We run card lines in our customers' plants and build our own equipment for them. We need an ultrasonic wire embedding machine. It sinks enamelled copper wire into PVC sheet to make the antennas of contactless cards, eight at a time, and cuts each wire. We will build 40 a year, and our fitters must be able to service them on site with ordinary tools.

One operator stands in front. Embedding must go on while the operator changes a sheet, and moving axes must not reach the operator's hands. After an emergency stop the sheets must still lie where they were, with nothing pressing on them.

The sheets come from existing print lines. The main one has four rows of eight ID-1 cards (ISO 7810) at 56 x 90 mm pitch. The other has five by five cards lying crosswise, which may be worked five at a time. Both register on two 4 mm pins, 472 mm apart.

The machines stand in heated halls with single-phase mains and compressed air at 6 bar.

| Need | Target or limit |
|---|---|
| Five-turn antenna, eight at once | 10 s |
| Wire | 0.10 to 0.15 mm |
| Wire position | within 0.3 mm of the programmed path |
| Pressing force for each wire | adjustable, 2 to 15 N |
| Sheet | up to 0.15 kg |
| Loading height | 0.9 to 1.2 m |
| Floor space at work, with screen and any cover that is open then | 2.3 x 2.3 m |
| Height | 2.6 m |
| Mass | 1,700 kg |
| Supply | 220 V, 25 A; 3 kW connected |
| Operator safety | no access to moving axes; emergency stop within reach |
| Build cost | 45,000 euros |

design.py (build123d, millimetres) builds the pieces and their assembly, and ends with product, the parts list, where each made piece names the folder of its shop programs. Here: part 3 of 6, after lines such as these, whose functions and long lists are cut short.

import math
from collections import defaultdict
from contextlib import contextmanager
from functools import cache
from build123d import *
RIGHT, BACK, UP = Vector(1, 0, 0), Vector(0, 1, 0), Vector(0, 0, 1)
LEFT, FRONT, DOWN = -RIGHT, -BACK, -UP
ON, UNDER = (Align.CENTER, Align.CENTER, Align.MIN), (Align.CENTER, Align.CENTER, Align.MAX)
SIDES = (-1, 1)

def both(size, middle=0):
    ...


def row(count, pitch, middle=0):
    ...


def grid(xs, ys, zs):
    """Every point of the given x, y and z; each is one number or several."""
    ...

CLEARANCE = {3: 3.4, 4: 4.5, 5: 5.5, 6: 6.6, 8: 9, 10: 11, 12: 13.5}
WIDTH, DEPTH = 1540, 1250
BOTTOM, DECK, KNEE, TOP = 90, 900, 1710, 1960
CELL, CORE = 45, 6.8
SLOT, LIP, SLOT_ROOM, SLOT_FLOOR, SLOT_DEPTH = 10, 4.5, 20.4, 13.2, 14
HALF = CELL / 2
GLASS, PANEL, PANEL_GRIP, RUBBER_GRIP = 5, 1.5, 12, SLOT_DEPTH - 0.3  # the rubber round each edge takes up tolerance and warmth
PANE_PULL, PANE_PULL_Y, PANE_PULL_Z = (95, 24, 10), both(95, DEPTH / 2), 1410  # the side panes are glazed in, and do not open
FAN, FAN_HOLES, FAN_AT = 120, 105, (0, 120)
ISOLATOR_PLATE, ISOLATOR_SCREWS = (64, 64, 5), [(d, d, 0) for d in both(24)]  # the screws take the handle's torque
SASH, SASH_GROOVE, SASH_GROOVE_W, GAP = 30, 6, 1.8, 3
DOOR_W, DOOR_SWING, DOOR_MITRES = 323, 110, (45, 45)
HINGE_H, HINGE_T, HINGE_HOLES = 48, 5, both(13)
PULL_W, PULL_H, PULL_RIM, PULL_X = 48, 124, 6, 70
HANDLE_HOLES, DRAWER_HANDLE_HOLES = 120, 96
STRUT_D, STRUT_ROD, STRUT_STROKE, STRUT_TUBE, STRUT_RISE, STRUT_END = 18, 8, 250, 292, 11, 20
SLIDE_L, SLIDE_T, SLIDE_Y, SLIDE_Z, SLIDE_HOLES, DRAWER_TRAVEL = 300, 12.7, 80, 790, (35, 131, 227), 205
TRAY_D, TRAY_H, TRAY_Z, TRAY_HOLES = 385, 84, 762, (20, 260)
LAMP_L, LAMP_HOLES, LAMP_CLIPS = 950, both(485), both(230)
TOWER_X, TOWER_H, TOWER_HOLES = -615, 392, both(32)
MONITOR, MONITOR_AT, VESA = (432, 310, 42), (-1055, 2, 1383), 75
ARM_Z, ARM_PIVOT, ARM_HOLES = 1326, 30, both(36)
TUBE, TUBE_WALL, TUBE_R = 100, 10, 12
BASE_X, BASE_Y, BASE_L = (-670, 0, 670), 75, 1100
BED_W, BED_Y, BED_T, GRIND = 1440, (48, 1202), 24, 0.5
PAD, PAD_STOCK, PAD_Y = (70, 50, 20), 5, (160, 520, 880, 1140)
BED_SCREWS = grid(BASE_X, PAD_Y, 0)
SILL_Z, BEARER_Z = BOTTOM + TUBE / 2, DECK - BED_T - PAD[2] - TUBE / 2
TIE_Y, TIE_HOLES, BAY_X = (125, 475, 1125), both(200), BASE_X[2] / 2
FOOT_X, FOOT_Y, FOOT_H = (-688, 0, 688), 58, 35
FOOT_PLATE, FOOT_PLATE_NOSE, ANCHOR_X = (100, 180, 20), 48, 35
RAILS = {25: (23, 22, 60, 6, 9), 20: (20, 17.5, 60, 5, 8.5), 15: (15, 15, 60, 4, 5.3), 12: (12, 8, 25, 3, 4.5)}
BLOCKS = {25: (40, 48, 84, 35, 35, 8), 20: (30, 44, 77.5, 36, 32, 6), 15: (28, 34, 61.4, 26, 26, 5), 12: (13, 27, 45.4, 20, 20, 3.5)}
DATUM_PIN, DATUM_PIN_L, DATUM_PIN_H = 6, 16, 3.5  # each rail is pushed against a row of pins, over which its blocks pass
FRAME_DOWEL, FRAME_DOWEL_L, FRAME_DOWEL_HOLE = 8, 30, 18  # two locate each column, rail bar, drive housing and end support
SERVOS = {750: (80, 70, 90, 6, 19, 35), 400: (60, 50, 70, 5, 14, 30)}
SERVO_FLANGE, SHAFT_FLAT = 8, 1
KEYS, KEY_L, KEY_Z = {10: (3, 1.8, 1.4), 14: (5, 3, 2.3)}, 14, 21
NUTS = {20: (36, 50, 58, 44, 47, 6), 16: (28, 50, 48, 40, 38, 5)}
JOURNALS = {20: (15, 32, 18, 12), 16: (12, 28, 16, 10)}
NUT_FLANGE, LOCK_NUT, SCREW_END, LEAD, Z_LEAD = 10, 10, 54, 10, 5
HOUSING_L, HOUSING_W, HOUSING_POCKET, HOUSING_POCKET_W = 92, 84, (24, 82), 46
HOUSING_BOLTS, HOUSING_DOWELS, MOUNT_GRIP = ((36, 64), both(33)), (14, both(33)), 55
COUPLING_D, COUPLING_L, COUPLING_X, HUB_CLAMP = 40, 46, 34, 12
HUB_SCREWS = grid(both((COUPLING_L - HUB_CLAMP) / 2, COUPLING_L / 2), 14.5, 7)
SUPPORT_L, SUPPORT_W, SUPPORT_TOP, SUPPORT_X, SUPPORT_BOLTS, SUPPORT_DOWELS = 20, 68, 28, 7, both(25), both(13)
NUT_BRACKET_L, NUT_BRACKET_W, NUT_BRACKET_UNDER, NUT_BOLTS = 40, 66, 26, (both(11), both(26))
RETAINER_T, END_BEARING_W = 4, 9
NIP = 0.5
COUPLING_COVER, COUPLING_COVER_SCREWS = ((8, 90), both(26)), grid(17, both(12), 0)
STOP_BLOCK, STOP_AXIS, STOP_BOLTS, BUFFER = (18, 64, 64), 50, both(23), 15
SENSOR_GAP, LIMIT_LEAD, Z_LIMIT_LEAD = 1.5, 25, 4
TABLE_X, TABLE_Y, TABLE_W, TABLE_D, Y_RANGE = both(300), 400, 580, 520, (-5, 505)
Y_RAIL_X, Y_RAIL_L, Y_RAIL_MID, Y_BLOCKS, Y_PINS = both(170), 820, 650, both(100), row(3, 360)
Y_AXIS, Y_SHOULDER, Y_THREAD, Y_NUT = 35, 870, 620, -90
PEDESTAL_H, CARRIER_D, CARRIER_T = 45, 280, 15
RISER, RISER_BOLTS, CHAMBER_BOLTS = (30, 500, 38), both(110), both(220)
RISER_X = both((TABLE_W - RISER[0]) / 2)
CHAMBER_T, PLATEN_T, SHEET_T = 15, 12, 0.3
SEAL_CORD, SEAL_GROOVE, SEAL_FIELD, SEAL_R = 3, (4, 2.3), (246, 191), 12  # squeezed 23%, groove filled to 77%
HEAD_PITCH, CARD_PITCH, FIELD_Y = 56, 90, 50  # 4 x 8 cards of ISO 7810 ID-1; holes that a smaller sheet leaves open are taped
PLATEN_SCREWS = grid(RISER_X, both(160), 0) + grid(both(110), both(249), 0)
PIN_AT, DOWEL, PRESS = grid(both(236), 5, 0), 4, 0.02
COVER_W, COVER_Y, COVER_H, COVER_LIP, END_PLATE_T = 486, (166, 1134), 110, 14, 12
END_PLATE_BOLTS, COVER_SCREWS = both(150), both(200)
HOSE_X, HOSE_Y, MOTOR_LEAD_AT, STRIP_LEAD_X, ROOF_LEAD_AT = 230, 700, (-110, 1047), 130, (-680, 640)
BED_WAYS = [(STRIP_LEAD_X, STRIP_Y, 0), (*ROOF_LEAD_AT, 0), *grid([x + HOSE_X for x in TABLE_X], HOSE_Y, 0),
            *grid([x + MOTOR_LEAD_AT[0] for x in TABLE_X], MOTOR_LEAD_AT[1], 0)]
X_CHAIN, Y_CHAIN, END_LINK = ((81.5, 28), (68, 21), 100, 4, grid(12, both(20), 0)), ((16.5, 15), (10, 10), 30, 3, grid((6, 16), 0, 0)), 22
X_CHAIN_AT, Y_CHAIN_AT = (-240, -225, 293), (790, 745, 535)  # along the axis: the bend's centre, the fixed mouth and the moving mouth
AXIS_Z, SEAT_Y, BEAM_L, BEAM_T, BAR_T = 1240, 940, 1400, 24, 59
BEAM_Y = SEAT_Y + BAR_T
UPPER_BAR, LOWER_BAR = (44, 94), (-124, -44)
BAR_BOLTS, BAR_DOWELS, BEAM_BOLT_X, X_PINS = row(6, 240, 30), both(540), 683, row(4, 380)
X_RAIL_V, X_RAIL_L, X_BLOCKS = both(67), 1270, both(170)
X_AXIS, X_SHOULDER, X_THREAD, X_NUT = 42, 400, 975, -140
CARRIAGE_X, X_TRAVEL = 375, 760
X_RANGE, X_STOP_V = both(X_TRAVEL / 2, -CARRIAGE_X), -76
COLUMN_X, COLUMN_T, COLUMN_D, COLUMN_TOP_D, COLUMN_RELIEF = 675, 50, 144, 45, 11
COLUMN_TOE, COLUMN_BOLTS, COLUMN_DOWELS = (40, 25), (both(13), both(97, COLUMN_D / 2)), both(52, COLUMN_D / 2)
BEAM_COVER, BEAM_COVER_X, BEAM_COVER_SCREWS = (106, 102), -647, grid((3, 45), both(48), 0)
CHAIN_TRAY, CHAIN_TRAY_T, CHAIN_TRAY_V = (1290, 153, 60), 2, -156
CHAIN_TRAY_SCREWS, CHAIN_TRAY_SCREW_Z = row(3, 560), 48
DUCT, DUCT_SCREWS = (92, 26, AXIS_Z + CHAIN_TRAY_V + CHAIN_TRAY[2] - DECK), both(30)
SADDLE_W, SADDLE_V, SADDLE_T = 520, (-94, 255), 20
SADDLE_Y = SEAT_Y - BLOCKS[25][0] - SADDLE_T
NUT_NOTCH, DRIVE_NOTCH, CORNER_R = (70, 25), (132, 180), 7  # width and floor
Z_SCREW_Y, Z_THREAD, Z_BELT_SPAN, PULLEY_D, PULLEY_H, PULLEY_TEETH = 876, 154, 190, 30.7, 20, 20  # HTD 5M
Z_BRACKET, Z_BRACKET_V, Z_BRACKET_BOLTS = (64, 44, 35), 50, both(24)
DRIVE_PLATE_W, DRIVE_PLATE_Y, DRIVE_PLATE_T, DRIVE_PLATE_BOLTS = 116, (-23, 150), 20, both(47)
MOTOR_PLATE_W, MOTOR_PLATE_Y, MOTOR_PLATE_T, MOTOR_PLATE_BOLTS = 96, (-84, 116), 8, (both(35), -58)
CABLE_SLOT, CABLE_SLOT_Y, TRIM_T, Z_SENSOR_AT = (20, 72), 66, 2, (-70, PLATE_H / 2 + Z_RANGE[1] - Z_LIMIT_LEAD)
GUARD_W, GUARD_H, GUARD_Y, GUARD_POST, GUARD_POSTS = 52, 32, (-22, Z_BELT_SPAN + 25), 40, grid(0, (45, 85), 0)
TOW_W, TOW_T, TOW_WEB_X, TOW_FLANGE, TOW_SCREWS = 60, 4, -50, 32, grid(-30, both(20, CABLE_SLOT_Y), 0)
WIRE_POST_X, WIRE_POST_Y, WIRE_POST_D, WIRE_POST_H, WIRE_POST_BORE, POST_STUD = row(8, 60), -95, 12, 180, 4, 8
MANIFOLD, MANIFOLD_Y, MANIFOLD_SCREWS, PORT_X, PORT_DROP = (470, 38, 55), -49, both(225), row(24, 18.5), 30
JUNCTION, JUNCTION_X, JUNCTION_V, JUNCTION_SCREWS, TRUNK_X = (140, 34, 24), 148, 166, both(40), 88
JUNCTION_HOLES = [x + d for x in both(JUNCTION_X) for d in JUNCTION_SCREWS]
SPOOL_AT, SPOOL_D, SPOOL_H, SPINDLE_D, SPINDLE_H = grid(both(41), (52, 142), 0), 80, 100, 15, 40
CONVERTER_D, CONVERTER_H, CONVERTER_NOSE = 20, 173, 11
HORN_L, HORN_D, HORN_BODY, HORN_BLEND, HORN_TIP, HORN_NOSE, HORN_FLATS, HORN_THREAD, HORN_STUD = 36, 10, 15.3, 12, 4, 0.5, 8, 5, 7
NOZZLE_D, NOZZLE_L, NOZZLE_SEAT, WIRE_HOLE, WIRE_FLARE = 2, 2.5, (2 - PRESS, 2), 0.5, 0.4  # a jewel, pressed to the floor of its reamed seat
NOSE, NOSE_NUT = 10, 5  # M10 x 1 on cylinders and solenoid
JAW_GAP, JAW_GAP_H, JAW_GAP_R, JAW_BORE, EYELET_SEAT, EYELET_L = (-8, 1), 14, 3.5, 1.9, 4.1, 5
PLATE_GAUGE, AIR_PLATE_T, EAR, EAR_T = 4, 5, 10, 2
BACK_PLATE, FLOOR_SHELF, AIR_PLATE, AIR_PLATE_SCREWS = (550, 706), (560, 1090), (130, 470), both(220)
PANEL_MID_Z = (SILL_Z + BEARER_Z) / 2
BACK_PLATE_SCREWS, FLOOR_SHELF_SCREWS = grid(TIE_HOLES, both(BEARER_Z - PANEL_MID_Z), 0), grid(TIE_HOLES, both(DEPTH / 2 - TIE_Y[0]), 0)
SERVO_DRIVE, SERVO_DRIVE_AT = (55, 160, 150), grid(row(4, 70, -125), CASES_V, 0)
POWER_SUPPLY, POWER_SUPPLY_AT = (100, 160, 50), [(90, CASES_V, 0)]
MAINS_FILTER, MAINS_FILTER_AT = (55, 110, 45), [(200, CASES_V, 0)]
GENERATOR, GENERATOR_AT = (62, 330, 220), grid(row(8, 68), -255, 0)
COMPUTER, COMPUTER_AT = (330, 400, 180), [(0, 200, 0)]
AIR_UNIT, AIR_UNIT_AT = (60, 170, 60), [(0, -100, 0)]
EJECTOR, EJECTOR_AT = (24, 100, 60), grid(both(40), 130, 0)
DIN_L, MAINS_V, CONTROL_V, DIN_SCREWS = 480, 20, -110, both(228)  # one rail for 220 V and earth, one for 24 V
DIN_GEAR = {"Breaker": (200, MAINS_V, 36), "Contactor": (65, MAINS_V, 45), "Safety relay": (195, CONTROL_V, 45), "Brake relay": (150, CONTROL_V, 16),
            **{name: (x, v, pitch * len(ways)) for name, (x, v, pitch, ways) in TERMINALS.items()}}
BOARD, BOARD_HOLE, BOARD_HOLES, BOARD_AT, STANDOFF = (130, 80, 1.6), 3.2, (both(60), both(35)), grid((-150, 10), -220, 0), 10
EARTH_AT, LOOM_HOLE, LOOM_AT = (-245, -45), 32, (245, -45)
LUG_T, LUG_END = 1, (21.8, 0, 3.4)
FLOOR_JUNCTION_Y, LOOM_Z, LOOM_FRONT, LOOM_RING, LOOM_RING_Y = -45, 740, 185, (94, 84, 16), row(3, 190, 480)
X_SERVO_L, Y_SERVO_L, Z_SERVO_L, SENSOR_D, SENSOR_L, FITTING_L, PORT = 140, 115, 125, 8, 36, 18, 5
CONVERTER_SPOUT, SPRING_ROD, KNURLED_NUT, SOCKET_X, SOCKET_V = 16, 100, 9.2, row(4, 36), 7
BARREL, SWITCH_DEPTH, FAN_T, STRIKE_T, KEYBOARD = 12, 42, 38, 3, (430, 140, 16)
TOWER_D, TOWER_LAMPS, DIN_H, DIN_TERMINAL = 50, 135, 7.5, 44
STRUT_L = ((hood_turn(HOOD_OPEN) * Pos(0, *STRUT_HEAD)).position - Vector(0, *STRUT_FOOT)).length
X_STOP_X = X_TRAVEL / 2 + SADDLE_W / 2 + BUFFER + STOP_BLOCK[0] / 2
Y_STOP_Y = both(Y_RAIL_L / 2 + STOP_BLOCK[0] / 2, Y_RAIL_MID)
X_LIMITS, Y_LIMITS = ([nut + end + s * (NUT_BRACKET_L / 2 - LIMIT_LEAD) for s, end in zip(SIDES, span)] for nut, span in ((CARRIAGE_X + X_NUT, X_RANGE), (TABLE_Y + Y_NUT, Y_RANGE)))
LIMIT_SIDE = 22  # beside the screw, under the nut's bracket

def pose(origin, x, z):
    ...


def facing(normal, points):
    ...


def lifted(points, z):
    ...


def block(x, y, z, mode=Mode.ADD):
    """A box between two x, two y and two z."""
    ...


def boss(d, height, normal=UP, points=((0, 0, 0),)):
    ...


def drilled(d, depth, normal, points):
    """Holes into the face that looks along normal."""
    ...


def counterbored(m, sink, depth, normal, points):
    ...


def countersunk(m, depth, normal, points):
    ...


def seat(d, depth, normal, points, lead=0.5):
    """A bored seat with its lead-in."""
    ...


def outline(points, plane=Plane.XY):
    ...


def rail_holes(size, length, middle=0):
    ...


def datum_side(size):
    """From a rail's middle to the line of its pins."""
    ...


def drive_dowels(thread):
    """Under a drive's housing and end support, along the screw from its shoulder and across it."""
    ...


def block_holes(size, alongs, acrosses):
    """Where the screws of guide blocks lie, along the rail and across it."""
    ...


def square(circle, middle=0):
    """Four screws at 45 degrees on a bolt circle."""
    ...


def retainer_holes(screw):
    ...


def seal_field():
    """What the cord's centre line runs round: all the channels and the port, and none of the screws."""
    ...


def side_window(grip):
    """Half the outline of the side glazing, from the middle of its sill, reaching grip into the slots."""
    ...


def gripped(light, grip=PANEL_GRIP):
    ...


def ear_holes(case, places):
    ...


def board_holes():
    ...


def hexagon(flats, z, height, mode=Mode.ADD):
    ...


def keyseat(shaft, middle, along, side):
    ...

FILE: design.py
def make_servo_rotor(watts, length, keyed=False):
    flange, _, _, _, shaft, reach = SERVOS[watts]
    with BuildPart() as rotor:
        boss(shaft, reach + length - 12, DOWN, [(0, 0, reach)])
        chamfer(rotor.edges().sort_by(Axis.Z)[-1], 0.5)
        boss(flange / 2, length - 55.1, DOWN, [(0, 0, -15.05)])
        if keyed:
            block((shaft / 2 - SHAFT_FLAT, shaft), both(shaft), (reach - 20, reach), Mode.SUBTRACT)
            keyseat(shaft, KEY_Z, UP, LEFT)
    return rotor.part


def make_pulley(bore):
    """The key carries the torque; the set screw only keeps the pulley in line."""
    width, _, depth = KEYS[bore]
    with BuildPart() as pulley:
        with BuildSketch():
            Circle(PULLEY_D / 2)
            with PolarLocations(PULLEY_D / 2 - 0.5, PULLEY_TEETH):
                Circle(1.6, mode=Mode.SUBTRACT)
        extrude(amount=PULLEY_H)
        boss(PULLEY_D + 5, 2, UP, grid(0, 0, (0, PULLEY_H - 2)))
        seat(bore, PULLEY_H, DOWN, [(0, 0, 0)])
        block((-bore / 2 - depth, 0), both(width / 2), (0, PULLEY_H), Mode.SUBTRACT)
        drilled(5, PULLEY_D, RIGHT, [(PULLEY_D, 0, PULLEY_H / 2)])
    return pulley.part


def make_timing_belt():
    with BuildPart() as belt:
        with BuildSketch():
            SlotCenterToCenter(Z_BELT_SPAN, PULLEY_D + 3.4)
            SlotCenterToCenter(Z_BELT_SPAN, PULLEY_D, mode=Mode.SUBTRACT)
        extrude(amount=7.5, both=True)
    return belt.part


def make_buffer(d, stud, length):
    with BuildPart() as buffer:
        boss(d, BUFFER)
        boss(stud, length, DOWN)
    return buffer.part


def make_chain_end(outside, inside, _, screw, holes):
    """A drag chain's end link, from its mouth toward +x."""
    with BuildPart() as link:
        block((0, END_LINK), both(outside[0] / 2), both(outside[1] / 2))
        block((0, END_LINK), both(inside[0] / 2), (-inside[1] / 2, outside[1] / 2), Mode.SUBTRACT)
        drilled(CLEARANCE[screw], outside[1] / 2, DOWN, lifted(holes, -outside[1] / 2))
    return link.part


def make_edge_trim():
    with BuildPart() as trim:
        for grow, z, height in ((0, 0, MOTOR_PLATE_T), (0.8, -TRIM_T, TRIM_T), (2, MOTOR_PLATE_T, TRIM_T)):
            with BuildSketch(Plane.XY.offset(z)):
                RectangleRounded(*gripped(CABLE_SLOT, grow), 4 + grow)
                RectangleRounded(*gripped(CABLE_SLOT, -TRIM_T), 4 - TRIM_T, mode=Mode.SUBTRACT)
            extrude(amount=height)
    return trim.part


def make_platen_seal():
    path = seal_field().wire()
    with BuildPart() as seal:
        with BuildSketch(Plane(path @ 0, z_dir=path % 0)):
            Circle(SEAL_CORD / 2)
        sweep(path=path)
    return seal.part


def make_proximity_switch():
    with BuildPart() as switch:
        boss(SENSOR_D, SENSOR_L, DOWN)
    return switch.part


# ---------------------------------------------------------------- bought: heads

def make_actuator_case(sizes, side_port=False):
    d, height, nose, bore, piston, stroke, rod, _ = sizes
    with BuildPart() as case:
        boss(d, height)
        fillet(case.edges().sort_by(Axis.Z)[-1], d / 6)
        boss(NOSE, nose, DOWN)
        if side_port:
            boss(7, d / 2 + PORT, RIGHT, [(0, 0, height / 2)])
        else:
            boss(7, height + PORT)  # air port or lead outlet
        drilled(bore, piston + stroke, DOWN, [(0, 0, 3)])
        drilled(rod + 0.06, nose + 3, UP, [(0, 0, 3)])
    return case.part


def make_actuator_rod(sizes):
    _, _, _, bore, piston, stroke, rod, reach = sizes
    with BuildPart() as plunger:
        boss(bore - 0.06, piston, UP, [(0, 0, 3 + stroke)])
        boss(rod, reach + 3 + stroke, UP, [(0, 0, -reach)])
    return plunger.part


def make_converter():
    with BuildPart() as converter:
        boss(CONVERTER_D, CONVERTER_H)
        boss(CONVERTER_D + 2, 16, DOWN, [(0, 0, CONVERTER_H)])
        chamfer(converter.edges().sort_by(Axis.Z)[-1], 1)
        boss(HORN_D, CONVERTER_NOSE, DOWN)
        boss(8, CONVERTER_SPOUT, UP, [(0, -5, CONVERTER_H)])  # coaxial lead
        boss(7, 2 * PORT, UP, [(0, 5, CONVERTER_H)])  # cooling air
        drilled(HORN_THREAD, HORN_STUD + 2, DOWN, [(0, 0, -CONVERTER_NOSE)])
    return converter.part


def make_wire_nozzle():
    with BuildPart() as nozzle:
        boss(NOZZLE_D, NOZZLE_L)
        fillet(nozzle.edges().sort_by(Axis.Z)[0], WIRE_FLARE / 2)
        drilled(WIRE_HOLE, NOZZLE_L, DOWN, [(0, 0, 0)])
        fillet(nozzle.edges().filter_by(GeomType.CIRCLE).filter_by(lambda edge: math.isclose(2 * edge.radius, WIRE_HOLE)), WIRE_FLARE)
    return nozzle.part


def make_wire_tensioner():
    with BuildPart() as tensioner:
        boss(4, 32, UP, [(0, 0, -8)])
        boss(11, 9.8)
        boss(11, 3, UP, [(0, 0, 10.2)])  # the wire runs between two felt discs
        boss(7, 20, UP, [(0, 0, 2)])
        boss(12, 4, UP, [(0, 0, 19)])
    return tensioner.part


def make_eyelet():
    with BuildPart() as eyelet:
        boss(8, 2)
        boss(WIRE_POST_BORE - 0.05, EYELET_L, DOWN)
        seat(1, EYELET_L + 2, UP, [(0, 0, 2)], lead=1.5)
        seat(1, EYELET_L + 2, DOWN, [(0, 0, -EYELET_L)], lead=1)
    return eyelet.part


def make_wire_spool():
    with BuildPart() as spool:
        boss(SPOOL_D - 20, SPOOL_H)
        boss(SPOOL_D, 6, UP, grid(0, 0, (0, SPOOL_H - 6)))
        drilled(SPINDLE_D + 1, SPOOL_H, DOWN, [(0, 0, 0)])
    return spool.part


def make_valve_manifold():
    _, depth, height = MANIFOLD
    with BuildPart() as manifold:
        Box(*MANIFOLD, align=UNDER)
        with Locations(*grid(row(len(PORT_X) + 1, PORT_X[1] - PORT_X[0]), -depth / 2, -14)):  # between the valves
            Box(2, 6, height, align=UNDER, mode=Mode.SUBTRACT)
        boss(10, 2 * PORT, FRONT, grid(PORT_X, -depth / 2, -PORT_DROP))
        drilled(4, PORT, FRONT, grid(PORT_X, -depth / 2 - 2 * PORT, -PORT_DROP))
        drilled(5, 14, UP, grid(MANIFOLD_SCREWS, 0, 0))
    return manifold.part


def make_junction_box():
    with BuildPart() as box:
        Box(*JUNCTION, align=ON)
        fillet(box.edges().filter_by(Axis.Z), 3)
        boss(9, PORT, UP, grid(SOCKET_X, both(SOCKET_V), JUNCTION[2]))
        drilled(CLEARANCE[4], JUNCTION[2], DOWN, grid(JUNCTION_SCREWS, 0, 0))
    return box.part


def make_hose_fitting():
    with BuildPart() as fitting:
        hexagon(10, 0, 6)
        boss(10, FITTING_L)
        boss(5, 4, DOWN)
        drilled(2.5, FITTING_L + 4, UP, [(0, 0, FITTING_L)])
    return fitting.part


# ---------------------------------------------------------------- bought: cabinet fittings

def hinge_leaf(hole, knuckles):
    """A leaf on z = 0 toward the side of its screw holes; the pin lies along y."""
    side = math.copysign(1, hole)
    block((side * (HINGE_T + 0.3), hole + side * 9), both(HINGE_H / 2), (0, HINGE_T))
    for y0, y1 in knuckles:
        block((0, hole), (y0, y1), (0, HINGE_T))
        boss(2 * HINGE_T, y1 - y0, BACK, [(0, y0, HINGE_T)])
    countersunk(5, HINGE_T, UP, grid(hole, HINGE_HOLES, HINGE_T))


def make_hinge_frame_leaf():
    heel = Vector(11, 0).rotate(Axis.Z, DOOR_SWING)
    with BuildPart() as leaf:
        hinge_leaf(-HALF - GAP / 2, [(-HINGE_H / 2, -10.1), (10.1, HINGE_H / 2)])
        boss(HINGE_T, HINGE_H, BACK, [(0, -HINGE_H / 2, HINGE_T)])
        for y in both(HINGE_H / 2 - 5):  # heels that end the swing
            extrude(outline([(0, HINGE_T), (heel.X, HINGE_T + heel.Y), (-12, HINGE_T)], Plane.XZ.offset(y)), 5, both=True)
    return leaf.part


def make_hinge_door_leaf():
    with BuildPart() as leaf:
        hinge_leaf((SASH + GAP) / 2, [both(10)])
        drilled(HINGE_T + 0.1, HINGE_H, BACK, [(0, HINGE_H / 2, HINGE_T)])
    return leaf.part


def make_flush_pull():
    w, h = PULL_W / 2 - PULL_RIM, PULL_H / 2 - PULL_RIM
    with BuildPart() as pull:
        with BuildSketch():
            RectangleRounded(PULL_W, PULL_H, 4)
        extrude(amount=3)
        block(both(w + 2), both(h + 2), (-14, 0))
        extrude(outline([(-w - 2.9, -PANEL), (w + 2.9, -PANEL), (w + 2, -6), (-w - 2, -6)], Plane.XZ), 15, both=True)  # barbs
        block(both(w), both(h - 6), (-12, 3), Mode.SUBTRACT)
        block((w - 8, w), both(h - 6), (1, 3))  # finger lip
    return pull.part


def make_pane_pull():
    length, width, height = PANE_PULL
    with BuildPart() as pull:
        Box(*PANE_PULL, align=ON)
        fillet(pull.edges().filter_by(Axis.Z), 4)
        with BuildSketch(Plane.XY.offset(height)):
            SlotOverall(length - 10, width - 6)
        extrude(amount=2 - height, mode=Mode.SUBTRACT)
    return pull.part


def make_magnetic_catch():
    with BuildPart() as catch:
        block(both(14), (0, 6), (-10, 52))
        block(both(14), (SASH + STRIKE_T - CELL, 0), (29, 52))
        drilled(CLEARANCE[5], 6, FRONT, [(0, 0, 0)])
    return catch.part


def make_strike_plate():
    with BuildPart() as strike:
        boss(22, STRIKE_T)
        countersunk(4, STRIKE_T, UP, [(0, 0, STRIKE_T)])
    return strike.part


def bow(spacing, height, width):
    """A bridge handle with splayed legs, along x on z = 0."""
    x = spacing / 2
    outer, inner = [(x + 12, 0), (x + 12, 8), (x - 8, height)], [(x - 14, height - 9), (x - 10, 0)]
    half = inner + outer
    extrude(outline(half + [(-u, v) for u, v in half[::-1]], Plane.XZ), width / 2, both=True)


def make_hood_handle():
    with BuildPart() as handle:
        bow(HANDLE_HOLES, 48, 24)
        fillet(handle.edges().filter_by(Axis.Y).group_by(Axis.Z)[-1], 8)
        counterbored(5, 40, 48, UP, grid(both(HANDLE_HOLES / 2), 0, 48))
    return handle.part


def make_drawer_handle():
    with BuildPart() as handle:
        bow(DRAWER_HANDLE_HOLES, 30, 18)
        fillet(handle.edges().filter_by(Axis.Y).group_by(Axis.Z)[-1], 10)
        drilled(4, 10, DOWN, grid(both(DRAWER_HANDLE_HOLES / 2), 0, 0))
    return handle.part


def ball_socket():
    """A socket round the origin that opens to -z, with its shank along x."""
    boss(16, 10, UP, [(0, 0, -3)])
    boss(10, STRUT_END - 6, RIGHT, [(6, 0, 0)])
    Sphere(5.05, mode=Mode.SUBTRACT)


def make_strut_tube():
    with BuildPart() as tube:
        boss(STRUT_D, STRUT_TUBE, RIGHT, [(STRUT_END, 0, 0)])
        fillet(tube.edges().filter_by(GeomType.CIRCLE), 3)
        ball_socket()
        drilled(STRUT_ROD + 0.1, 20, RIGHT, [(STRUT_END + STRUT_TUBE, 0, 0)])
        drilled(STRUT_D - 3, STRUT_STROKE + 8, RIGHT, [(STRUT_TUBE, 0, 0)])
    return tube.part


def make_strut_rod():
    with BuildPart() as rod:
        ball_socket()
        boss(STRUT_ROD, STRUT_L - STRUT_TUBE - STRUT_END, RIGHT, [(STRUT_END, 0, 0)])
        boss(STRUT_D - 3.1, 8, RIGHT, [(STRUT_L - STRUT_TUBE, 0, 0)])
    return rod.part


def make_ball_stud():
    with BuildPart() as stud:
        Sphere(5)
        boss(5.4, STRUT_RISE, DOWN)
        hexagon(8, -STRUT_RISE, 4)
        boss(6, 12.5, DOWN, [(0, 0, -STRUT_RISE)])
    return stud.part


def make_hood_bumper():
    with BuildPart() as bumper:
        Cone(8, 6, CELL - GLASS - SASH, align=ON)
    return bumper.part


def make_slide_outer():
    with BuildPart() as rail:
        block((0, SLIDE_L), both(17.5), (0, 10.5))
        block((0, SLIDE_L), both(12.1), (1.2, SLIDE_T), Mode.SUBTRACT)
        block((0, SLIDE_L), both(16.1), (5.9, 9.1), Mode.SUBTRACT)  # ball tracks
        block((SLIDE_L - DRAWER_TRAVEL - 8, SLIDE_L - DRAWER_TRAVEL - 4), both(6), (0, 5.5))
        drilled(CLEARANCE[4], 2, DOWN, grid(SLIDE_HOLES, 0, 0))
    return rail.part


def make_slide_inner():
    with BuildPart() as rail:
        block((0, SLIDE_L), both(12), (6, SLIDE_T))
        block((0, SLIDE_L), both(16), (6, 9))
        block((SLIDE_L - 4, SLIDE_L), both(6), (3.8, 6))
        drilled(9, SLIDE_T, DOWN, grid(SLIDE_HOLES, 0, 0))
        drilled(4, SLIDE_T, DOWN, grid(TRAY_HOLES, 0, 0))
    return rail.part


def make_panel_rubber(light, thickness):
    """Fills the slot beside and round the edge of a pane or panel; drawn as squeezed."""
    with BuildPart() as rubber:
        Box(*gripped(light, RUBBER_GRIP), SLOT, align=UNDER)
        with Locations((0, 0, -SLOT)):
            Box(*gripped(light), thickness, align=ON, mode=Mode.SUBTRACT)
        Box(*light, 2 * SLOT, mode=Mode.SUBTRACT)
    return rubber.part

def make_window_rubber():
    with BuildPart() as rubber:
        for grip, depth, mode in ((RUBBER_GRIP, SLOT, Mode.ADD), (PANEL_GRIP, GLASS, Mode.SUBTRACT), (0, SLOT, Mode.SUBTRACT)):
            half = side_window(grip)
            extrude(outline(half + [(-u, v) for u, v in half[::-1]], Plane.XY.offset(-SLOT)), depth, dir=UP, mode=mode)
    return rubber.part


def make_grommet(hole, wall, bore):
    with BuildPart() as grommet:
        boss(hole, wall, DOWN)
        boss(hole + 5, 2)
        boss(hole + 1.6, 2, DOWN, [(0, 0, -wall)])
        seat(bore, wall + 4, UP, [(0, 0, 2)], lead=2)
    return grommet.part


# ---------------------------------------------------------------- bought: controls and electrics

def operator(barrel, collar, height, depth):
    """A panel switch on z = 0: collar in front, threaded barrel and contacts behind."""
    boss(collar, height)
    boss(barrel, BARREL, DOWN)
    boss(barrel - 2, depth, DOWN)


def make_emergency_stop():
    with BuildPart() as button:
        boss(40, 18, UP, [(0, 0, 21)])
        fillet(button.edges().sort_by(Axis.Z)[-1], 9)
        boss(20, 21)
        operator(22, 30, 11, SWITCH_DEPTH)
    return button.part


def make_selector():
    with BuildPart() as selector:
        operator(22, 30, 11, SWITCH_DEPTH)
        boss(24, 15)
        block(both(4), both(13), (15, 28))
    return selector.part


def make_start_button():
    with BuildPart() as button:
        operator(22, 30, 11, SWITCH_DEPTH)
        boss(23, 15)
    return button.part


def make_head_switch():
    with BuildPart() as switch:
        operator(12, 15, 3, SWITCH_DEPTH - 15)
        boss(11, 9)
    return switch.part


def make_isolator():
    with BuildPart() as isolator:
        operator(22, 46, 16, SWITCH_DEPTH)
        Box(*ISOLATOR_PLATE, align=ON)
        drilled(CLEARANCE[4], ISOLATOR_PLATE[2], DOWN, ISOLATOR_SCREWS)
        block(both(6), both(24), (16, 34))
    return isolator.part


def make_cable_gland():
    with BuildPart() as gland:
        hexagon(24, 0, 5)
        boss(20, 22 + BARREL, UP, [(0, 0, -BARREL)])
        hexagon(24, 9, 11)
        Cylinder(6, 60, mode=Mode.SUBTRACT)
    return gland.part


def make_air_inlet():
    with BuildPart() as union:
        hexagon(24, 0, 5)
        operator(20, 15, FITTING_L, FITTING_L)
        Cylinder(3, 2 * FITTING_L, mode=Mode.SUBTRACT)
    return union.part


def make_fan():
    with BuildPart() as fan:
        with BuildSketch():
            RectangleRounded(FAN, FAN, 6)
            Circle(FAN / 2 - 3, mode=Mode.SUBTRACT)
            Circle(22)
            with PolarLocations(39, 7):
                Rectangle(42, 3, rotation=15)
        extrude(amount=FAN_T)
        drilled(4, 12, DOWN, grid(both(FAN_HOLES / 2), both(FAN_HOLES / 2), 0))
    return fan.part


def make_lamp():
    with BuildPart() as lamp:
        block(both(LAMP_L / 2), both(18), (0, 10))
        block(both(LAMP_HOLES[1] + 8), both(10), (0, 3))
        boss(26, LAMP_L, RIGHT, [(-LAMP_L / 2, 0, 22)])
        boss(30, 24, RIGHT, grid([x - 12 for x in LAMP_CLIPS], 0, 22))
        for s in SIDES:
            block((s * (LAMP_L / 2 - 62), s * LAMP_L / 2), both(18), (0, 40))
        drilled(CLEARANCE[5], 3, DOWN, grid(LAMP_HOLES, 0, 0))
    return lamp.part


def make_tower_stem():
    with BuildPart() as stem:
        with BuildSketch():
            RectangleRounded(TOWER_HOLES[1] * 2 + 18, 36, 8)
        extrude(amount=6)
        boss(22, TOWER_H - TOWER_LAMPS)
        boss(TOWER_D, 100, DOWN, [(0, 0, TOWER_H - TOWER_LAMPS)])
        drilled(CLEARANCE[5], 6, DOWN, grid(TOWER_HOLES, 0, 0))
    return stem.part


def make_tower_lamp():
    with BuildPart() as lamp:
        boss(TOWER_D, TOWER_LAMPS / 3)
        chamfer(lamp.edges().filter_by(GeomType.CIRCLE), 2)
    return lamp.part


def make_monitor():
    width, height, depth = MONITOR
    with BuildPart() as monitor:
        with BuildSketch():
            RectangleRounded(width - 60, height - 60, 8)
        with BuildSketch(Plane.XY.offset(depth / 2)):
            RectangleRounded(width, height, 8)
        loft()
        extrude(monitor.faces().sort_by(Axis.Z)[-1], depth / 2)
        block(both(width / 2 - 13), (32 - height / 2, height / 2 - 14), (depth - 3, depth), Mode.SUBTRACT)  # screen
        boss(8, 1, UP, [(22 - width / 2, 18 - height / 2, depth)])
        drilled(4, 8, DOWN, grid(both(VESA / 2), both(VESA / 2), 0))  # VESA 75
    return monitor.part


def make_monitor_arm():
    x, y, z = Vector(MONITOR_AT) - Vector(-WIDTH / 2, HALF, ARM_Z)
    with BuildPart() as arm:
        block((-6, 0), both(20), both(ARM_HOLES[1] + 9))
        extrude(outline([(0, -28), (0, 28), (-ARM_PIVOT, 28), (-ARM_PIVOT, 0)], Plane.XZ), 12, both=True)
        boss(30, 36, UP, [(-ARM_PIVOT, 0, -6)])
        extrude(outline([(-ARM_PIVOT, 4), (-ARM_PIVOT, 28), (x, z + 12), (x, z - 12)], Plane.XZ), 9, both=True)
        boss(44, 12 - y, BACK, [(x, y, z)])
        block(both(VESA / 2 + 10, x), (y, y + 4), both(VESA / 2 + 10, z))
        drilled(CLEARANCE[4], 4, FRONT, grid(both(VESA / 2, x), y, both(VESA / 2, z)))
        drilled(CLEARANCE[5], 6, RIGHT, grid(0, 0, ARM_HOLES))
    return arm.part


def make_keyboard():
    with BuildPart() as keyboard:
        Box(*KEYBOARD, align=ON)
        fillet(keyboard.edges().filter_by(Axis.Z), 6)
        with Locations(*grid(0, row(6, 20), KEYBOARD[2])):
            Box(KEYBOARD[0] - 20, 17, 6, align=ON)
    return keyboard.part


def make_cased_unit(case, plugs=()):
    """A unit on z = 0 with a fixing ear at each end; plugs are the y of the sockets on its face."""
    with BuildPart() as unit:
        Box(*case, align=ON)
        chamfer(unit.edges().group_by(Axis.Z)[-1], 2)
        Box(min(case[0], 40), case[1] + 4 * EAR, EAR_T, align=ON)
        drilled(CLEARANCE[4], EAR_T, DOWN, ear_holes(case, [(0, 0, 0)]))
        with Locations(*grid(0, plugs, case[2])):
            Box(16, 20, 2 * PORT, align=ON)
    return unit.part


def make_loom_ring():
    width, height, depth = LOOM_RING
    with BuildPart() as ring:
        with BuildSketch(Plane.XZ):
            with Locations((0, height / 2)):
                RectangleRounded(width, height, 6)
                RectangleRounded(width - 6, height - 6, 3, mode=Mode.SUBTRACT)
            with Locations((0, height)):  # the cables and the driver go in here
                Rectangle(10, 10, mode=Mode.SUBTRACT)
        extrude(amount=depth / 2, both=True)
        drilled(CLEARANCE[4], 3, DOWN, [(0, 0, 0)])
    return ring.part


def make_din_rail():
    half = [(13.5, 0), (13.5, 6.5), (17.5, 6.5), (17.5, DIN_H), (12.5, DIN_H), (12.5, 1)]  # EN 60715, 35 x 7.5
    with BuildPart() as rail:
        extrude(outline(half + [(-y, z) for y, z in half[::-1]], Plane.YZ), DIN_L / 2, both=True)
        drilled(CLEARANCE[4], 1, DOWN, grid(DIN_SCREWS, 0, 0))
    return rail.part


def make_din_unit(name):
    half = [(17.5, 0), (17.5, -1), (16.9, -1), (17.9, -4), (42, -4), (42, DIN_TERMINAL), (23, DIN_TERMINAL), (23, DIN_TERMINAL + 22)]
    with BuildPart() as unit:
        extrude(outline(half + [(-y, z) for y, z in half[::-1]], Plane.YZ), DIN_GEAR[name][2] / 2, both=True)
    return unit.part


# ---------------------------------------------------------------- putting it together
# Set screws, rods, and all screws on the tables, carriage, heads and hoods are set with medium threadlocker.

PLACES, BODIES = defaultdict(list), defaultdict(list, frame=[])
EARTHS = {}
STEPS, JOINS, JOINTS, STOPS, LOOPS, COUPLES, DRIVES, SPRINGS, TOOLS, CHAINS, CABLES = [[]], [], [], [], [], [], [], [], [], [], []
REAR = Pos(0, DEPTH, 0) * Rot(0, 0, 180)  # the cabinet is the same from behind


class Station:
    """A frame on one body, in which pieces are fitted in the order of assembly."""

    def __init__(self, place=Location(), body="frame"):
        self.place, self.body = place, body

    def at(self, place=Location(), body=None):
        return Station(self.place * place, body or self.body)

    def point(self, *p):
        return [round(v, 4) for v in (self.place * Pos(*p)).position]

    def way(self, v):
        return [round(c, 6) for c in (self.place * Pos(v.normalized())).position - self.place.position]

    def copy(self, piece, place=Location(), body=None):
        PLACES[piece].append(self.place * place)
        name = f"{piece}-{len(PLACES[piece])}"
        BODIES[body or self.body].append(name)
        return name

    def put(self, names, way=None, travel=60, **words):
        STEPS[-1].append({"put": list(names), **({} if way is None else {"from": self.way(way), "travel": travel}), **words})
        return names

    def fit(self, piece, place=Location(), way=None, travel=60, **words):
        return self.put([self.copy(piece, place)], way, travel, **words)[0]

    def fit_all(self, piece, places, way, travel=60):
        return self.put([self.copy(piece, place) for place in places], way, travel)

    def screws(self, kind, m, length, normal, points, sink=0):
        return self.fit_all(f"{kind} screw M{m}x{length}", facing(normal, [Vector(p) - normal * sink for p in points]), normal, length + sink + 5)

    def slot_nuts(self, normal, along, points, m=5):
        """Hammer nuts drop into the slot under these points and turn a quarter."""
        for p in points:
            self.fit(f"Hammer nut M{m}", pose(Vector(p) - normal * LIP, along, normal), normal, 15, turn={"at": self.point(p), "axis": self.way(normal), "angle": 90})

    def strips(self, profile, start, along, normal, length, gaps=()):
        """Cover strips snap into a slot, broken at each gap (middle, width)."""
        cuts = [0, *[v for middle, width in sorted(gaps) for v in both(width / 2, middle)], length]
        for a, b in zip(cuts[::2], cuts[1::2]):
            if b - a > CELL:
                JOINS.append([self.fit(f"Slot strip {int(b - a)}", pose(Vector(start) + along * a, normal.cross(along), along), normal, 15), profile, "snap"])

    def joint(self, name, kind, at, axis, span=None, **words):
        JOINTS.append({"name": name, "type": kind, "on": self.body, "moves": name, "at": self.point(at), "axis": self.way(axis), **({"range": list(span)} if span else {}), **words})

    @contextmanager
    def aside(self, name, way, travel=100):
        """What is fitted inside is built on the bench, and then brought in as one."""
        STEPS.append([])
        yield
        steps = STEPS.pop()
        STEPS[-1].append({"group": name, "steps": steps})
        self.put(["@" + name], way, travel)


def join(kind, copies, others):
    JOINS.extend([a, b, kind] for a in copies for b in others)


def stops(joint, span, pairs):
    STOPS.extend({"joint": joint, "at": at, "between": list(pair)} for at, pair in zip(span, pairs))


def screw_thrust(newton_metres, lead):
    """Rated and peak force of a servo with three times overload, on a ball screw of 90% efficiency."""
    rated = round(newton_metres * 2 * math.pi * 0.9 / (lead / 1000), -1)
    return {"rated": rated, "peak": 3 * rated}


def build_base(shop):
    """Three MIG-welded ladders joined by ties."""
    ladders, ties = [], []
    for k, (x, foot_x) in enumerate(zip(BASE_X, FOOT_X)):
        with shop.aside(f"ladder {k + 1}", RIGHT if k else None, 150):
            sill = shop.fit("Base sill", pose((x, BASE_Y, SILL_Z), RIGHT, BACK))
            feet = [Pos(foot_x, FOOT_Y, BOTTOM), REAR * Pos(-foot_x, FOOT_Y, BOTTOM)]
            join("weld", shop.fit_all("Foot plate", feet, DOWN), [sill])
            legs = shop.fit_all("Base leg", [Pos(x, y, SILL_Z + TUBE / 2) for y in TIE_Y[::2]], UP)
            bearer = shop.fit("Base bearer", pose((x, BASE_Y, BEARER_Z), RIGHT, BACK), UP)
            join("weld", legs, [sill, bearer])
            join("weld", shop.fit_all("Bed pad", [Pos(x, y, DECK - BED_T) for y in PAD_Y], UP), [bearer])
        ladders.append({SILL_Z: sill, BEARER_Z: bearer})
        JOINS.extend([tie, ladders[-1][z], "weld"] for tie, z in ties)
        if x < BASE_X[-1]:
            spots = grid(x + TUBE / 2, TIE_Y, SILL_Z) + grid(x + TUBE / 2, TIE_Y[1:], BEARER_Z)
            ties = list(zip(shop.fit_all("Base tie", [pose(p, FRONT, RIGHT) for p in spots], RIGHT), [p[2] for p in spots]))
            JOINS.extend([tie, ladders[-1][z], "weld"] for tie, z in ties)
    for x, ladder in zip(BASE_X, ladders):
        for z, tube in ladder.items():
            join("press", [shop.fit("Tube plug", pose((x, y, z), RIGHT, way), way) for y, way in ((BASE_Y, FRONT), (BASE_Y + BASE_L, BACK))], [tube])
    feet = grid(FOOT_X, (FOOT_Y, DEPTH - FOOT_Y), 0)
    for k, foot in enumerate(feet):
        with shop.aside(f"foot {k + 1}", DOWN):
            shop.fit("Levelling foot", Pos(foot))
            shop.fit("Nut M16", Pos(foot) * Pos(0, 0, BOTTOM - FOOT_PLATE[2] - 14.8), UP, 70)


def fit_cases(plate, piece, case, places):
    plate.fit_all(piece, [Pos(p) for p in places], UP, 30)
    plate.screws("Cap", 4, 6, UP, lifted(ear_holes(case, places), EAR_T))


def fit_junction_boxes(plate, y):
    plate.fit_all("Junction box", [Pos(x, y) for x in both(JUNCTION_X)], UP)
    plate.screws("Cap", 4, 30, UP, grid(JUNCTION_HOLES, y, JUNCTION[2]))


def fit_earth(face, name):
    EARTHS[name] = face.at(Pos(0, 0, LUG_T))
    for k, piece in enumerate(("Contact washer", "Earth lug", "Earth screw")):
        face.fit(piece, Pos(0, 0, k * LUG_T), UP, 15)


def fit_lug(stud, name):
    EARTHS[name] = stud
    stud.fit("Earth lug", way=UP, travel=15)
    stud.fit("Lock nut M4", Pos(0, 0, LUG_T), UP, 15)


def fit_panel_earth(inside, name):
    """The screw goes through the sheet from outside."""
    inside.fit("Earth screw", *facing(DOWN, [(0, 0, -PANEL)]), DOWN)
    fit_lug(inside, name)


def build_electrics():
    fit_earth(SHOP.at(pose((BASE_X[-1], LOOM_RING_Y[0], BEARER_Z - TUBE / 2), LEFT, DOWN)), "base")
    for y in LOOM_RING_Y:
        ring = SHOP.at(pose((0, y, BEARER_Z - TUBE / 2), RIGHT, DOWN))
        ring.fit("Loom ring", way=UP)
        ring.fit("Button screw M4x10", Pos(0, 0, 3), UP, LOOM_RING[1] + 15)
    FLOOR.fit("Floor shelf", way=UP)
    FLOOR.screws("Cap", 6, 12, UP, FLOOR_SHELF_SCREWS)
    with AIR.aside("air plate", UP):
        AIR.fit("Air plate")
        fit_cases(AIR, "Air service unit", AIR_UNIT, AIR_UNIT_AT)
        fit_cases(AIR, "Vacuum ejector", EJECTOR, EJECTOR_AT)
    AIR.screws("Cap", 6, 12, UP, grid(0, AIR_PLATE_SCREWS, 0))
    with GEAR.aside("back plate", UP):
        join("snap", [GEAR.fit("Back plate")], [GEAR.fit("Mains grommet", Pos(LOOM_AT), UP)])
        fit_cases(GEAR, "Servo drive 750 W", SERVO_DRIVE, SERVO_DRIVE_AT[:1])
        fit_cases(GEAR, "Servo drive 400 W", SERVO_DRIVE, SERVO_DRIVE_AT[1:3])
        fit_cases(GEAR, "Servo drive 200 W", SERVO_DRIVE, SERVO_DRIVE_AT[3:])
        fit_cases(GEAR, "Power supply", POWER_SUPPLY, POWER_SUPPLY_AT)
        fit_cases(GEAR, "Mains filter", MAINS_FILTER, MAINS_FILTER_AT)
        rails = {v: GEAR.fit("DIN rail", Pos(0, v), UP) for v in (MAINS_V, CONTROL_V)}
        GEAR.screws("Cap", 4, 6, UP, grid(DIN_SCREWS, list(rails), 1))
        for name, (x, v, _) in DIN_GEAR.items():
            join("snap", [GEAR.fit(name, Pos(x, v, DIN_H), UP)], [rails[v]])
        fit_earth(GEAR.at(Pos(EARTH_AT)), "back plate")
        GEAR.fit_all("Standoff", [Pos(p) for p in board_holes()], UP)
        GEAR.fit_all("Output board", [Pos(p) for p in lifted(BOARD_AT, STANDOFF)], UP)
        GEAR.screws("Button", 3, 6, UP, lifted(board_holes(), STANDOFF + BOARD[2]))
    for v in both(BEARER_Z - PANEL_MID_Z):
        GEAR.screws("Cap", 6, 12, UP, grid(TIE_HOLES, v, 0))
    fit_cases(FLOOR, "Ultrasonic generator", GENERATOR, GENERATOR_AT)
    fit_cases(FLOOR, "Computer", COMPUTER, COMPUTER_AT)
    fit_junction_boxes(FLOOR, FLOOR_JUNCTION_Y)


def fit_dowels(face, owner, points):
    join("press", face.fit_all("Dowel 8x30", [Pos(p) for p in lifted(points, -FRAME_DOWEL_L / 2)], UP), [owner])


def fit_datum_pins(rail, owner, size, places):
    join("press", rail.fit_all("Datum pin", [Pos(x, datum_side(size), DATUM_PIN_H - DATUM_PIN_L) for x in places], UP), [owner])


def build_bed(shop):
    with shop.aside("bed", UP):
        bed = shop.fit("Bed", Pos(0, 0, DECK))
        join("snap", shop.fit_all("Bed grommet", [Pos(p) for p in lifted(BED_WAYS, DECK)], UP), [bed])
    shop.screws("Sunk", 10, 40, UP, lifted(BED_SCREWS, DECK))
    for piece, x in zip(("Left column", "Right column"), both(COLUMN_X)):
        foot = shop.at(Pos(x, SEAT_Y, DECK))
        fit_dowels(foot, bed, grid(0, COLUMN_DOWELS, 0))
        foot.fit(piece, way=UP)
        foot.screws("Cap", 12, 45, UP, grid(*COLUMN_BOLTS, COLUMN_TOE[1]))


def fit_guide(rail, axis, size, length, screw_length, blocks, body):
    """A rail along the station's x, and its blocks run on from the end."""
    _, height, _, screw, sink = RAILS[size]
    rail.fit(f"{axis} rail", way=UP, travel=30)
    rail.screws("Cap", screw, screw_length, UP, grid(rail_holes(size, length), 0, height), sink)
    for x in sorted(blocks, reverse=True):
        rail.at(body=body).fit(f"{axis} block", Pos(x, 0), LEFT, x + length / 2 + BLOCKS[size][2])


def fit_bearing(station, piece, place, rotor, way, travel):
    return station.put([station.copy(f"{piece} outer", place), station.copy(f"{piece} inner", place, rotor)], way, travel)


def build_screw_drive(drive, axis, slide, watts, torque, height, thread, nut_x, plug_side):
    """Screw, nut, bearings, coupling and servo as one bench unit; the station's x runs toward the motor."""
    rotor, moving = f"{slide} screw", drive.at(body=slide)
    turning, pair, (_, _, circle, motor_screw, _, _) = drive.at(body=rotor), JOURNALS[20][2], SERVOS[watts]
    flange_x, along = nut_x - NUT_BRACKET_L / 2, lambda x: pose((x, 0, 0), UP, RIGHT)
    with drive.aside(f"{slide} drive", UP):
        screw, nut = drive.put([turning.copy(f"{axis} ball screw"), moving.copy(f"{axis} ball nut", Pos(flange_x, 0))])
        moving.fit(f"{axis} nut bracket", Pos(nut_x, 0), RIGHT, 100 - nut_x)
        moving.screws("Cap", 6, 20, LEFT, grid(flange_x - NUT_FLANGE, square(NUTS[20][4]), square(NUTS[20][4])))
        with drive.aside(f"{slide} housing", RIGHT):
            drive.fit(f"{axis} drive housing")
            fit_bearing(drive, "Fixed bearing", along(0), rotor, LEFT, 30)
            drive.fit("Bearing retainer", along(-RETAINER_T), LEFT)
            drive.screws("Cap", 4, 12, LEFT, grid(-RETAINER_T, retainer_holes(20), retainer_holes(20)))
        turning.fit("Lock nut M15", along(pair), RIGHT, HOUSING_L)
        join("press", fit_bearing(drive, "End bearing", along(-thread - END_BEARING_W), rotor, LEFT, 30)[1:], [screw])
        join("snap", [turning.fit("Circlip", along(-thread - END_BEARING_W - 1.05), LEFT, 10)], [screw])
        drive.fit(f"{axis} end support", Pos(-thread - SUPPORT_X, 0), LEFT)
        coupling = turning.fit(f"{axis} coupling", Pos(COUPLING_X, 0), RIGHT, HOUSING_L)
        motor = drive.put([drive.copy(f"{axis} servo", pose((HOUSING_L, 0, 0), plug_side, LEFT)), turning.copy(f"{axis} servo rotor", pose((HOUSING_L, 0, 0), UP, LEFT))], RIGHT)
        drive.screws("Cap", motor_screw, 20, RIGHT, grid(HOUSING_L + SERVO_FLANGE, square(circle), square(circle)))
        turning.at(Pos(COUPLING_X, 0)).screws("Cap", 4, 16, UP, HUB_SCREWS)
        join("clamp", [screw, motor[1]], [coupling])
    drive.screws("Cap", 6, 65, UP, grid(*HOUSING_BOLTS, MOUNT_GRIP - height) + grid(-thread - SUPPORT_X, SUPPORT_BOLTS, MOUNT_GRIP - height))
    lid = drive.at(Pos(0, 0, SERVOS[watts][0] / 2 + 2))
    lid.fit("Coupling cover", way=UP, travel=10)
    lid.screws("Button", 3, 6, UP, lifted(COUPLING_COVER_SCREWS, PANEL))
    drive.joint(rotor, "hinge", (0, 0, 0), RIGHT)
    COUPLES.append({"follows": rotor, "drive": slide, "ratio": -360 / LEAD, "between": [screw, nut], "unit": True})
    DRIVES.append({"joint": slide, "by": motor, **screw_thrust(torque, LEAD), "speed": 500})


def fit_sensor(station, piece, normal, at, target):
    """Screwed in to its gap from the target, and locked by a nut."""
    mouth = station.at(*facing(normal, [at]))
    mouth.fit(piece, Pos(0, 0, target - SENSOR_GAP), UP)
    mouth.fit("Sensor nut", way=UP)


def fit_end_stop(stop, name):
    """A block with a buffer that looks along the station's x."""
    face = STOP_BLOCK[0] / 2
    with stop.aside(name, UP):
        stop.fit("Stop block")
        buffer = stop.fit("Axis buffer", *facing(RIGHT, [(face, 0, STOP_AXIS)]), RIGHT)
    stop.screws("Cap", 6, 65, UP, grid(0, STOP_BOLTS, MOUNT_GRIP))
    return buffer


def fit_drag_chain(bend, piece, body, sizes, places, lengths):
    """The chain's first link is screwed to the frame, and its end link to the body."""
    _, inside, radius, screw, holes = sizes
    ends = [bend.at(pose((abs(mouth - places[0]), 0, s * radius), RIGHT, DOWN * s), on) for s, mouth, on in zip(SIDES, places[1:], (bend.body, body))]
    for end, part, length in zip(ends, (piece, f"{piece} end"), lengths):
        end.fit(part, way=UP, travel=20)
        end.screws("Button", screw, length, UP, lifted(holes, -inside[1] / 2))
    CHAINS.append((bend, *ends, sizes))


def build_table(shop, name, x):
    for rail_x in Y_RAIL_X:
        rail = shop.at(pose((x + rail_x, Y_RAIL_MID, DECK), BACK, UP))
        fit_datum_pins(rail, "Bed-1", 20, Y_PINS)
        fit_guide(rail, "Y", 20, Y_RAIL_L, 20, [TABLE_Y + y - Y_RAIL_MID for y in Y_BLOCKS], name)
    for y in Y_LIMITS:
        fit_sensor(shop, "Limit sensor", UP, (x + LIMIT_SIDE, y, DECK), Y_AXIS - NUT_BRACKET_UNDER)
    shop.joint(name, "slide", (x + Y_RAIL_X[0], TABLE_Y, DECK + BLOCKS[20][0]), BACK, Y_RANGE)
    fit_dowels(shop.at(pose((x, Y_SHOULDER, DECK), BACK, UP)), "Bed-1", drive_dowels(Y_THREAD))
    build_screw_drive(shop.at(pose((x, Y_SHOULDER, DECK + Y_AXIS), BACK, UP)), "Y", name, 400, 1.27, Y_AXIS, Y_THREAD, TABLE_Y + Y_NUT - Y_SHOULDER, BACK)
    buffers = [fit_end_stop(shop.at(pose((x + Y_RAIL_X[0], y, DECK), way, UP)), f"{name} stop {k + 1}") for k, (y, way) in enumerate(zip(Y_STOP_Y, (BACK, FRONT)))]
    carrier = shop.at(Pos(x, TABLE_Y, CARRIER_Z), name)
    pedestal, _ = carrier.fit_all("Pedestal", [Pos(p) for p in grid(Y_RAIL_X, 0, -CARRIER_T)], UP)
    stops(name, Y_RANGE, [(pedestal, buffer) for buffer in buffers])
    carrier.fit("Table carrier", way=UP)
    carrier.screws("Cap", 5, 60, UP, grid(*block_holes(20, Y_BLOCKS, Y_RAIL_X)[::-1], 0), 5)
    carrier.screws("Cap", 6, 20, UP, grid(NUT_BOLTS[1], [Y_NUT + y for y in NUT_BOLTS[0]], 0), 7)
    fit_drag_chain(shop.at(pose((x + HOSE_X, Y_CHAIN_AT[0], DECK + Y_CHAIN[0][1] / 2 + Y_CHAIN[2]), FRONT, UP)), "Y chain", name, Y_CHAIN, Y_CHAIN_AT, (8, 8))
    carrier.fit_all("Table riser", [Pos(p) for p in grid(RISER_X, 0, RISER[2])], UP)
    carrier.screws("Cap", 6, 40, UP, grid(RISER_X, RISER_BOLTS, RISER[2]), 9)
    shop.fit_all("Cover end plate", [Pos(x, y, DECK) for y in COVER_Y], UP, 30)
    for p in grid([x + d for d in END_PLATE_BOLTS], COVER_Y, DECK + 20):
        shop.fit("Cap screw M6x30", Pos(p), path=[[0, 0, 35], [0, math.copysign(20, p[1] - Y_RAIL_MID), 0]])
    shop.fit("Y cover", Pos(x, sum(COVER_Y) / 2, DECK + COVER_H + PANEL), UP)
    shop.screws("Button", 4, 10, UP, grid([x + d for d in COVER_SCREWS], COVER_Y, DECK + COVER_H + PANEL))
    chamber = carrier.at(Pos(0, 0, RISER[2] + CHAMBER_T))
    with chamber.aside(f"{name} chamber", UP):
        chamber.fit("Vacuum chamber")
        chamber.fit("Hose fitting", *facing(DOWN, [(RISER_X[1], FIELD_Y, -CHAMBER_T)]), DOWN)
    chamber.screws("Cap", 6, 20, UP, grid(RISER_X, CHAMBER_BOLTS, 0), 7)
    chamber.fit("Platen seal", Pos(0, 0, SEAL_CORD / 2 - SEAL_GROOVE[1]), UP)
    top = chamber.at(Pos(0, 0, PLATEN_T))
    platen = top.fit("Platen", way=UP)
    top.screws("Cap", 5, 16, UP, PLATEN_SCREWS, 6)
    join("press", top.fit_all("Locating pin", [Pos(p) for p in lifted(PIN_AT, -9)], UP), [platen])
    TOOLS.append({"on": platen, "at": top.point(0, FIELD_Y, 0), "payload_kg": 0.15})


def build_bridge(shop):
    middles = [sum(LOWER_BAR) / 2, sum(UPPER_BAR) / 2]
    with BEAM.aside("beam", BACK, 250):
        plate = BEAM.fit("Beam plate")
        fit_dowels(BEAM, plate, grid(BAR_DOWELS, middles, 0))
        fit_dowels(BEAM.at(Pos(X_SHOULDER, 0)), plate, drive_dowels(X_THREAD))
        bars = [BEAM.fit(piece, way=UP) for piece in ("Lower rail bar", "Upper rail bar")]
        BEAM.screws("Cap", 10, 40, DOWN, grid(BAR_BOLTS, middles, -BEAM_T))
        for bar, v in zip(bars, X_RAIL_V):
            rail = BEAM.at(Pos(0, v, BAR_T))
            fit_datum_pins(rail, bar, 25, X_PINS)
            fit_guide(rail, "X", 25, X_RAIL_L, 25, [CARRIAGE_X + x for x in X_BLOCKS], "carriage")
    BEAM.screws("Cap", 12, 100, UP, grid(both(BEAM_BOLT_X), middles, BAR_T))
    for x in X_LIMITS:
        fit_sensor(BEAM, "Limit sensor", UP, (x, LIMIT_SIDE, 0), X_AXIS - NUT_BRACKET_UNDER)
    BEAM.joint("carriage", "slide", (CARRIAGE_X, X_RAIL_V[1], BAR_T + BLOCKS[25][0]), RIGHT, X_RANGE)
    build_screw_drive(BEAM.at(Pos(X_SHOULDER, 0, X_AXIS)), "X", "carriage", 750, 2.39, X_AXIS, X_THREAD, CARRIAGE_X + X_NUT - X_SHOULDER, UP)
    BEAM.fit("Beam cover", Pos(BEAM_COVER_X, 0, BAR_T), UP)
    BEAM.screws("Button", 3, 6, UP, [(BEAM_COVER_X + x, v, BAR_T + PANEL) for x, v, _ in BEAM_COVER_SCREWS])
    buffers = [fit_end_stop(BEAM.at(pose((s * X_STOP_X, X_STOP_V, BAR_T), LEFT * s, UP)), f"carriage stop {k + 1}") for k, s in enumerate(SIDES)]
    stops("carriage", X_RANGE, [("Saddle-1", buffer) for buffer in buffers])
    back, z = BEAM_Y + BEAM_T, AXIS_Z + CHAIN_TRAY_V
    shop.fit("Chain tray", Pos(0, back + CHAIN_TRAY[1] / 2, z), BACK)
    shop.screws("Button", 4, 10, BACK, grid(CHAIN_TRAY_SCREWS, back + CHAIN_TRAY_T, z + CHAIN_TRAY_SCREW_Z))
    shop.fit("Cable duct", Pos(0, back + CHAIN_TRAY[1], DECK), BACK)
    shop.screws("Button", 4, 10, BACK, grid(DUCT_SCREWS, back + CHAIN_TRAY[1] + PANEL, z + CHAIN_TRAY_SCREW_Z))
    shop.fit_all("Lock nut M4", facing(FRONT, grid(DUCT_SCREWS, back + CHAIN_TRAY[1] - CHAIN_TRAY_T, z + CHAIN_TRAY_SCREW_Z)), FRONT, 15)


def build_z_drive():
    pair, rotor = JOURNALS[16][2], Z_DRIVE.at(body="bank screw")
    bank, top = Z_DRIVE.at(body="bank"), Z_BRACKET_V + Z_BRACKET[2] - DRIVE_NOTCH[1] - DRIVE_PLATE_T
    pulley_z = LOCK_NUT + 3
    with Z_DRIVE.aside("bank drive", UP, 250):
        Z_DRIVE.fit("Z drive plate")
        fit_bearing(Z_DRIVE, "Z bearing", Pos(0, 0, NIP - pair), "bank screw", UP, 30)
        Z_DRIVE.fit("Z bearing retainer", Pos(0, 0, NIP), UP)
        Z_DRIVE.screws("Cap", 4, 12, UP, grid(retainer_holes(16), retainer_holes(16), NIP + RETAINER_T))
        with Z_DRIVE.aside("bank screw", DOWN):
            screw, nut = Z_DRIVE.put([rotor.copy("Z ball screw", pose((0, 0, NIP - pair), UP, RIGHT)), bank.copy("Z ball nut", pose((0, 0, top), DOWN, BACK))])
            bank.fit("Z nut bracket", Pos(0, 0, top), DOWN, 80)
            bank.screws("Cap", 5, 20, UP, grid(square(NUTS[16][4]), square(NUTS[16][4]), top + NUT_FLANGE))
        rotor.fit("Lock nut M12", Pos(0, 0, NIP), UP)
        rotor.fit("Screw key", Pos(0, 0, KEY_Z), LEFT, 10)
        driven = rotor.fit("Screw pulley", Pos(0, 0, pulley_z), UP)
        rotor.screws("Set", 5, 8, RIGHT, [(JOURNALS[16][3] / 2 - SHAFT_FLAT + 8, 0, pulley_z + PULLEY_H / 2)])
        mount = Z_DRIVE.at(Pos(0, Z_BELT_SPAN))
        shaft = mount.at(body="bank motor")
        with mount.aside("bank motor", BACK):
            join("snap", [mount.fit("Z motor plate")], [mount.fit("Edge trim", Pos(0, CABLE_SLOT_Y), UP)])
            mount.fit("Tow arm", way=DOWN)
            mount.screws("Cap", 5, 12, DOWN, lifted(TOW_SCREWS, -TOW_T))
            motor = mount.put([mount.copy("Z servo"), shaft.copy("Z servo rotor")], DOWN)
            mount.screws("Cap", 5, 16, DOWN, grid(square(SERVOS[400][2]), square(SERVOS[400][2]), -SERVO_FLANGE))
            shaft.fit("Motor key", Pos(0, 0, KEY_Z), LEFT, 10)
            driver = shaft.fit("Motor pulley", Pos(0, 0, pulley_z), UP)
            shaft.screws("Set", 5, 6, RIGHT, [(SERVOS[400][4] / 2 - SHAFT_FLAT + 6, 0, pulley_z + PULLEY_H / 2)])
        belt = Z_DRIVE.fit("Timing belt", pose((0, Z_BELT_SPAN / 2, pulley_z + PULLEY_H / 2), BACK, UP), in_place="wound")  # laid slack over the flanges
        mount.screws("Cap", 6, 20, UP, grid(*MOTOR_PLATE_BOLTS, MOTOR_PLATE_T))
        Z_DRIVE.fit_all("Guard post", [Pos(p) for p in GUARD_POSTS], UP)
        Z_DRIVE.fit("Belt guard", Pos(0, 0, GUARD_POST + PANEL), UP)
        Z_DRIVE.screws("Button", 4, 6, UP, lifted(GUARD_POSTS, GUARD_POST + PANEL))
    Z_DRIVE.screws("Cap", 6, 25, UP, grid(DRIVE_PLATE_BOLTS, SADDLE_Y + SADDLE_T / 2 - Z_SCREW_Y, 0), 7)
    Z_DRIVE.joint("bank screw", "hinge", (0, 0, 0), UP)
    mount.joint("bank motor", "hinge", (0, 0, 0), UP)
    COUPLES.append({"follows": "bank screw", "drive": "bank", "ratio": -360 / Z_LEAD, "between": [screw, nut], "unit": True})
    COUPLES.append({"follows": "bank motor", "drive": "bank screw", "between": [driver, driven], "belt": belt})
    DRIVES.append({"joint": "bank", "by": motor, **screw_thrust(0.64, Z_LEAD), "speed": 100, "brake": True})
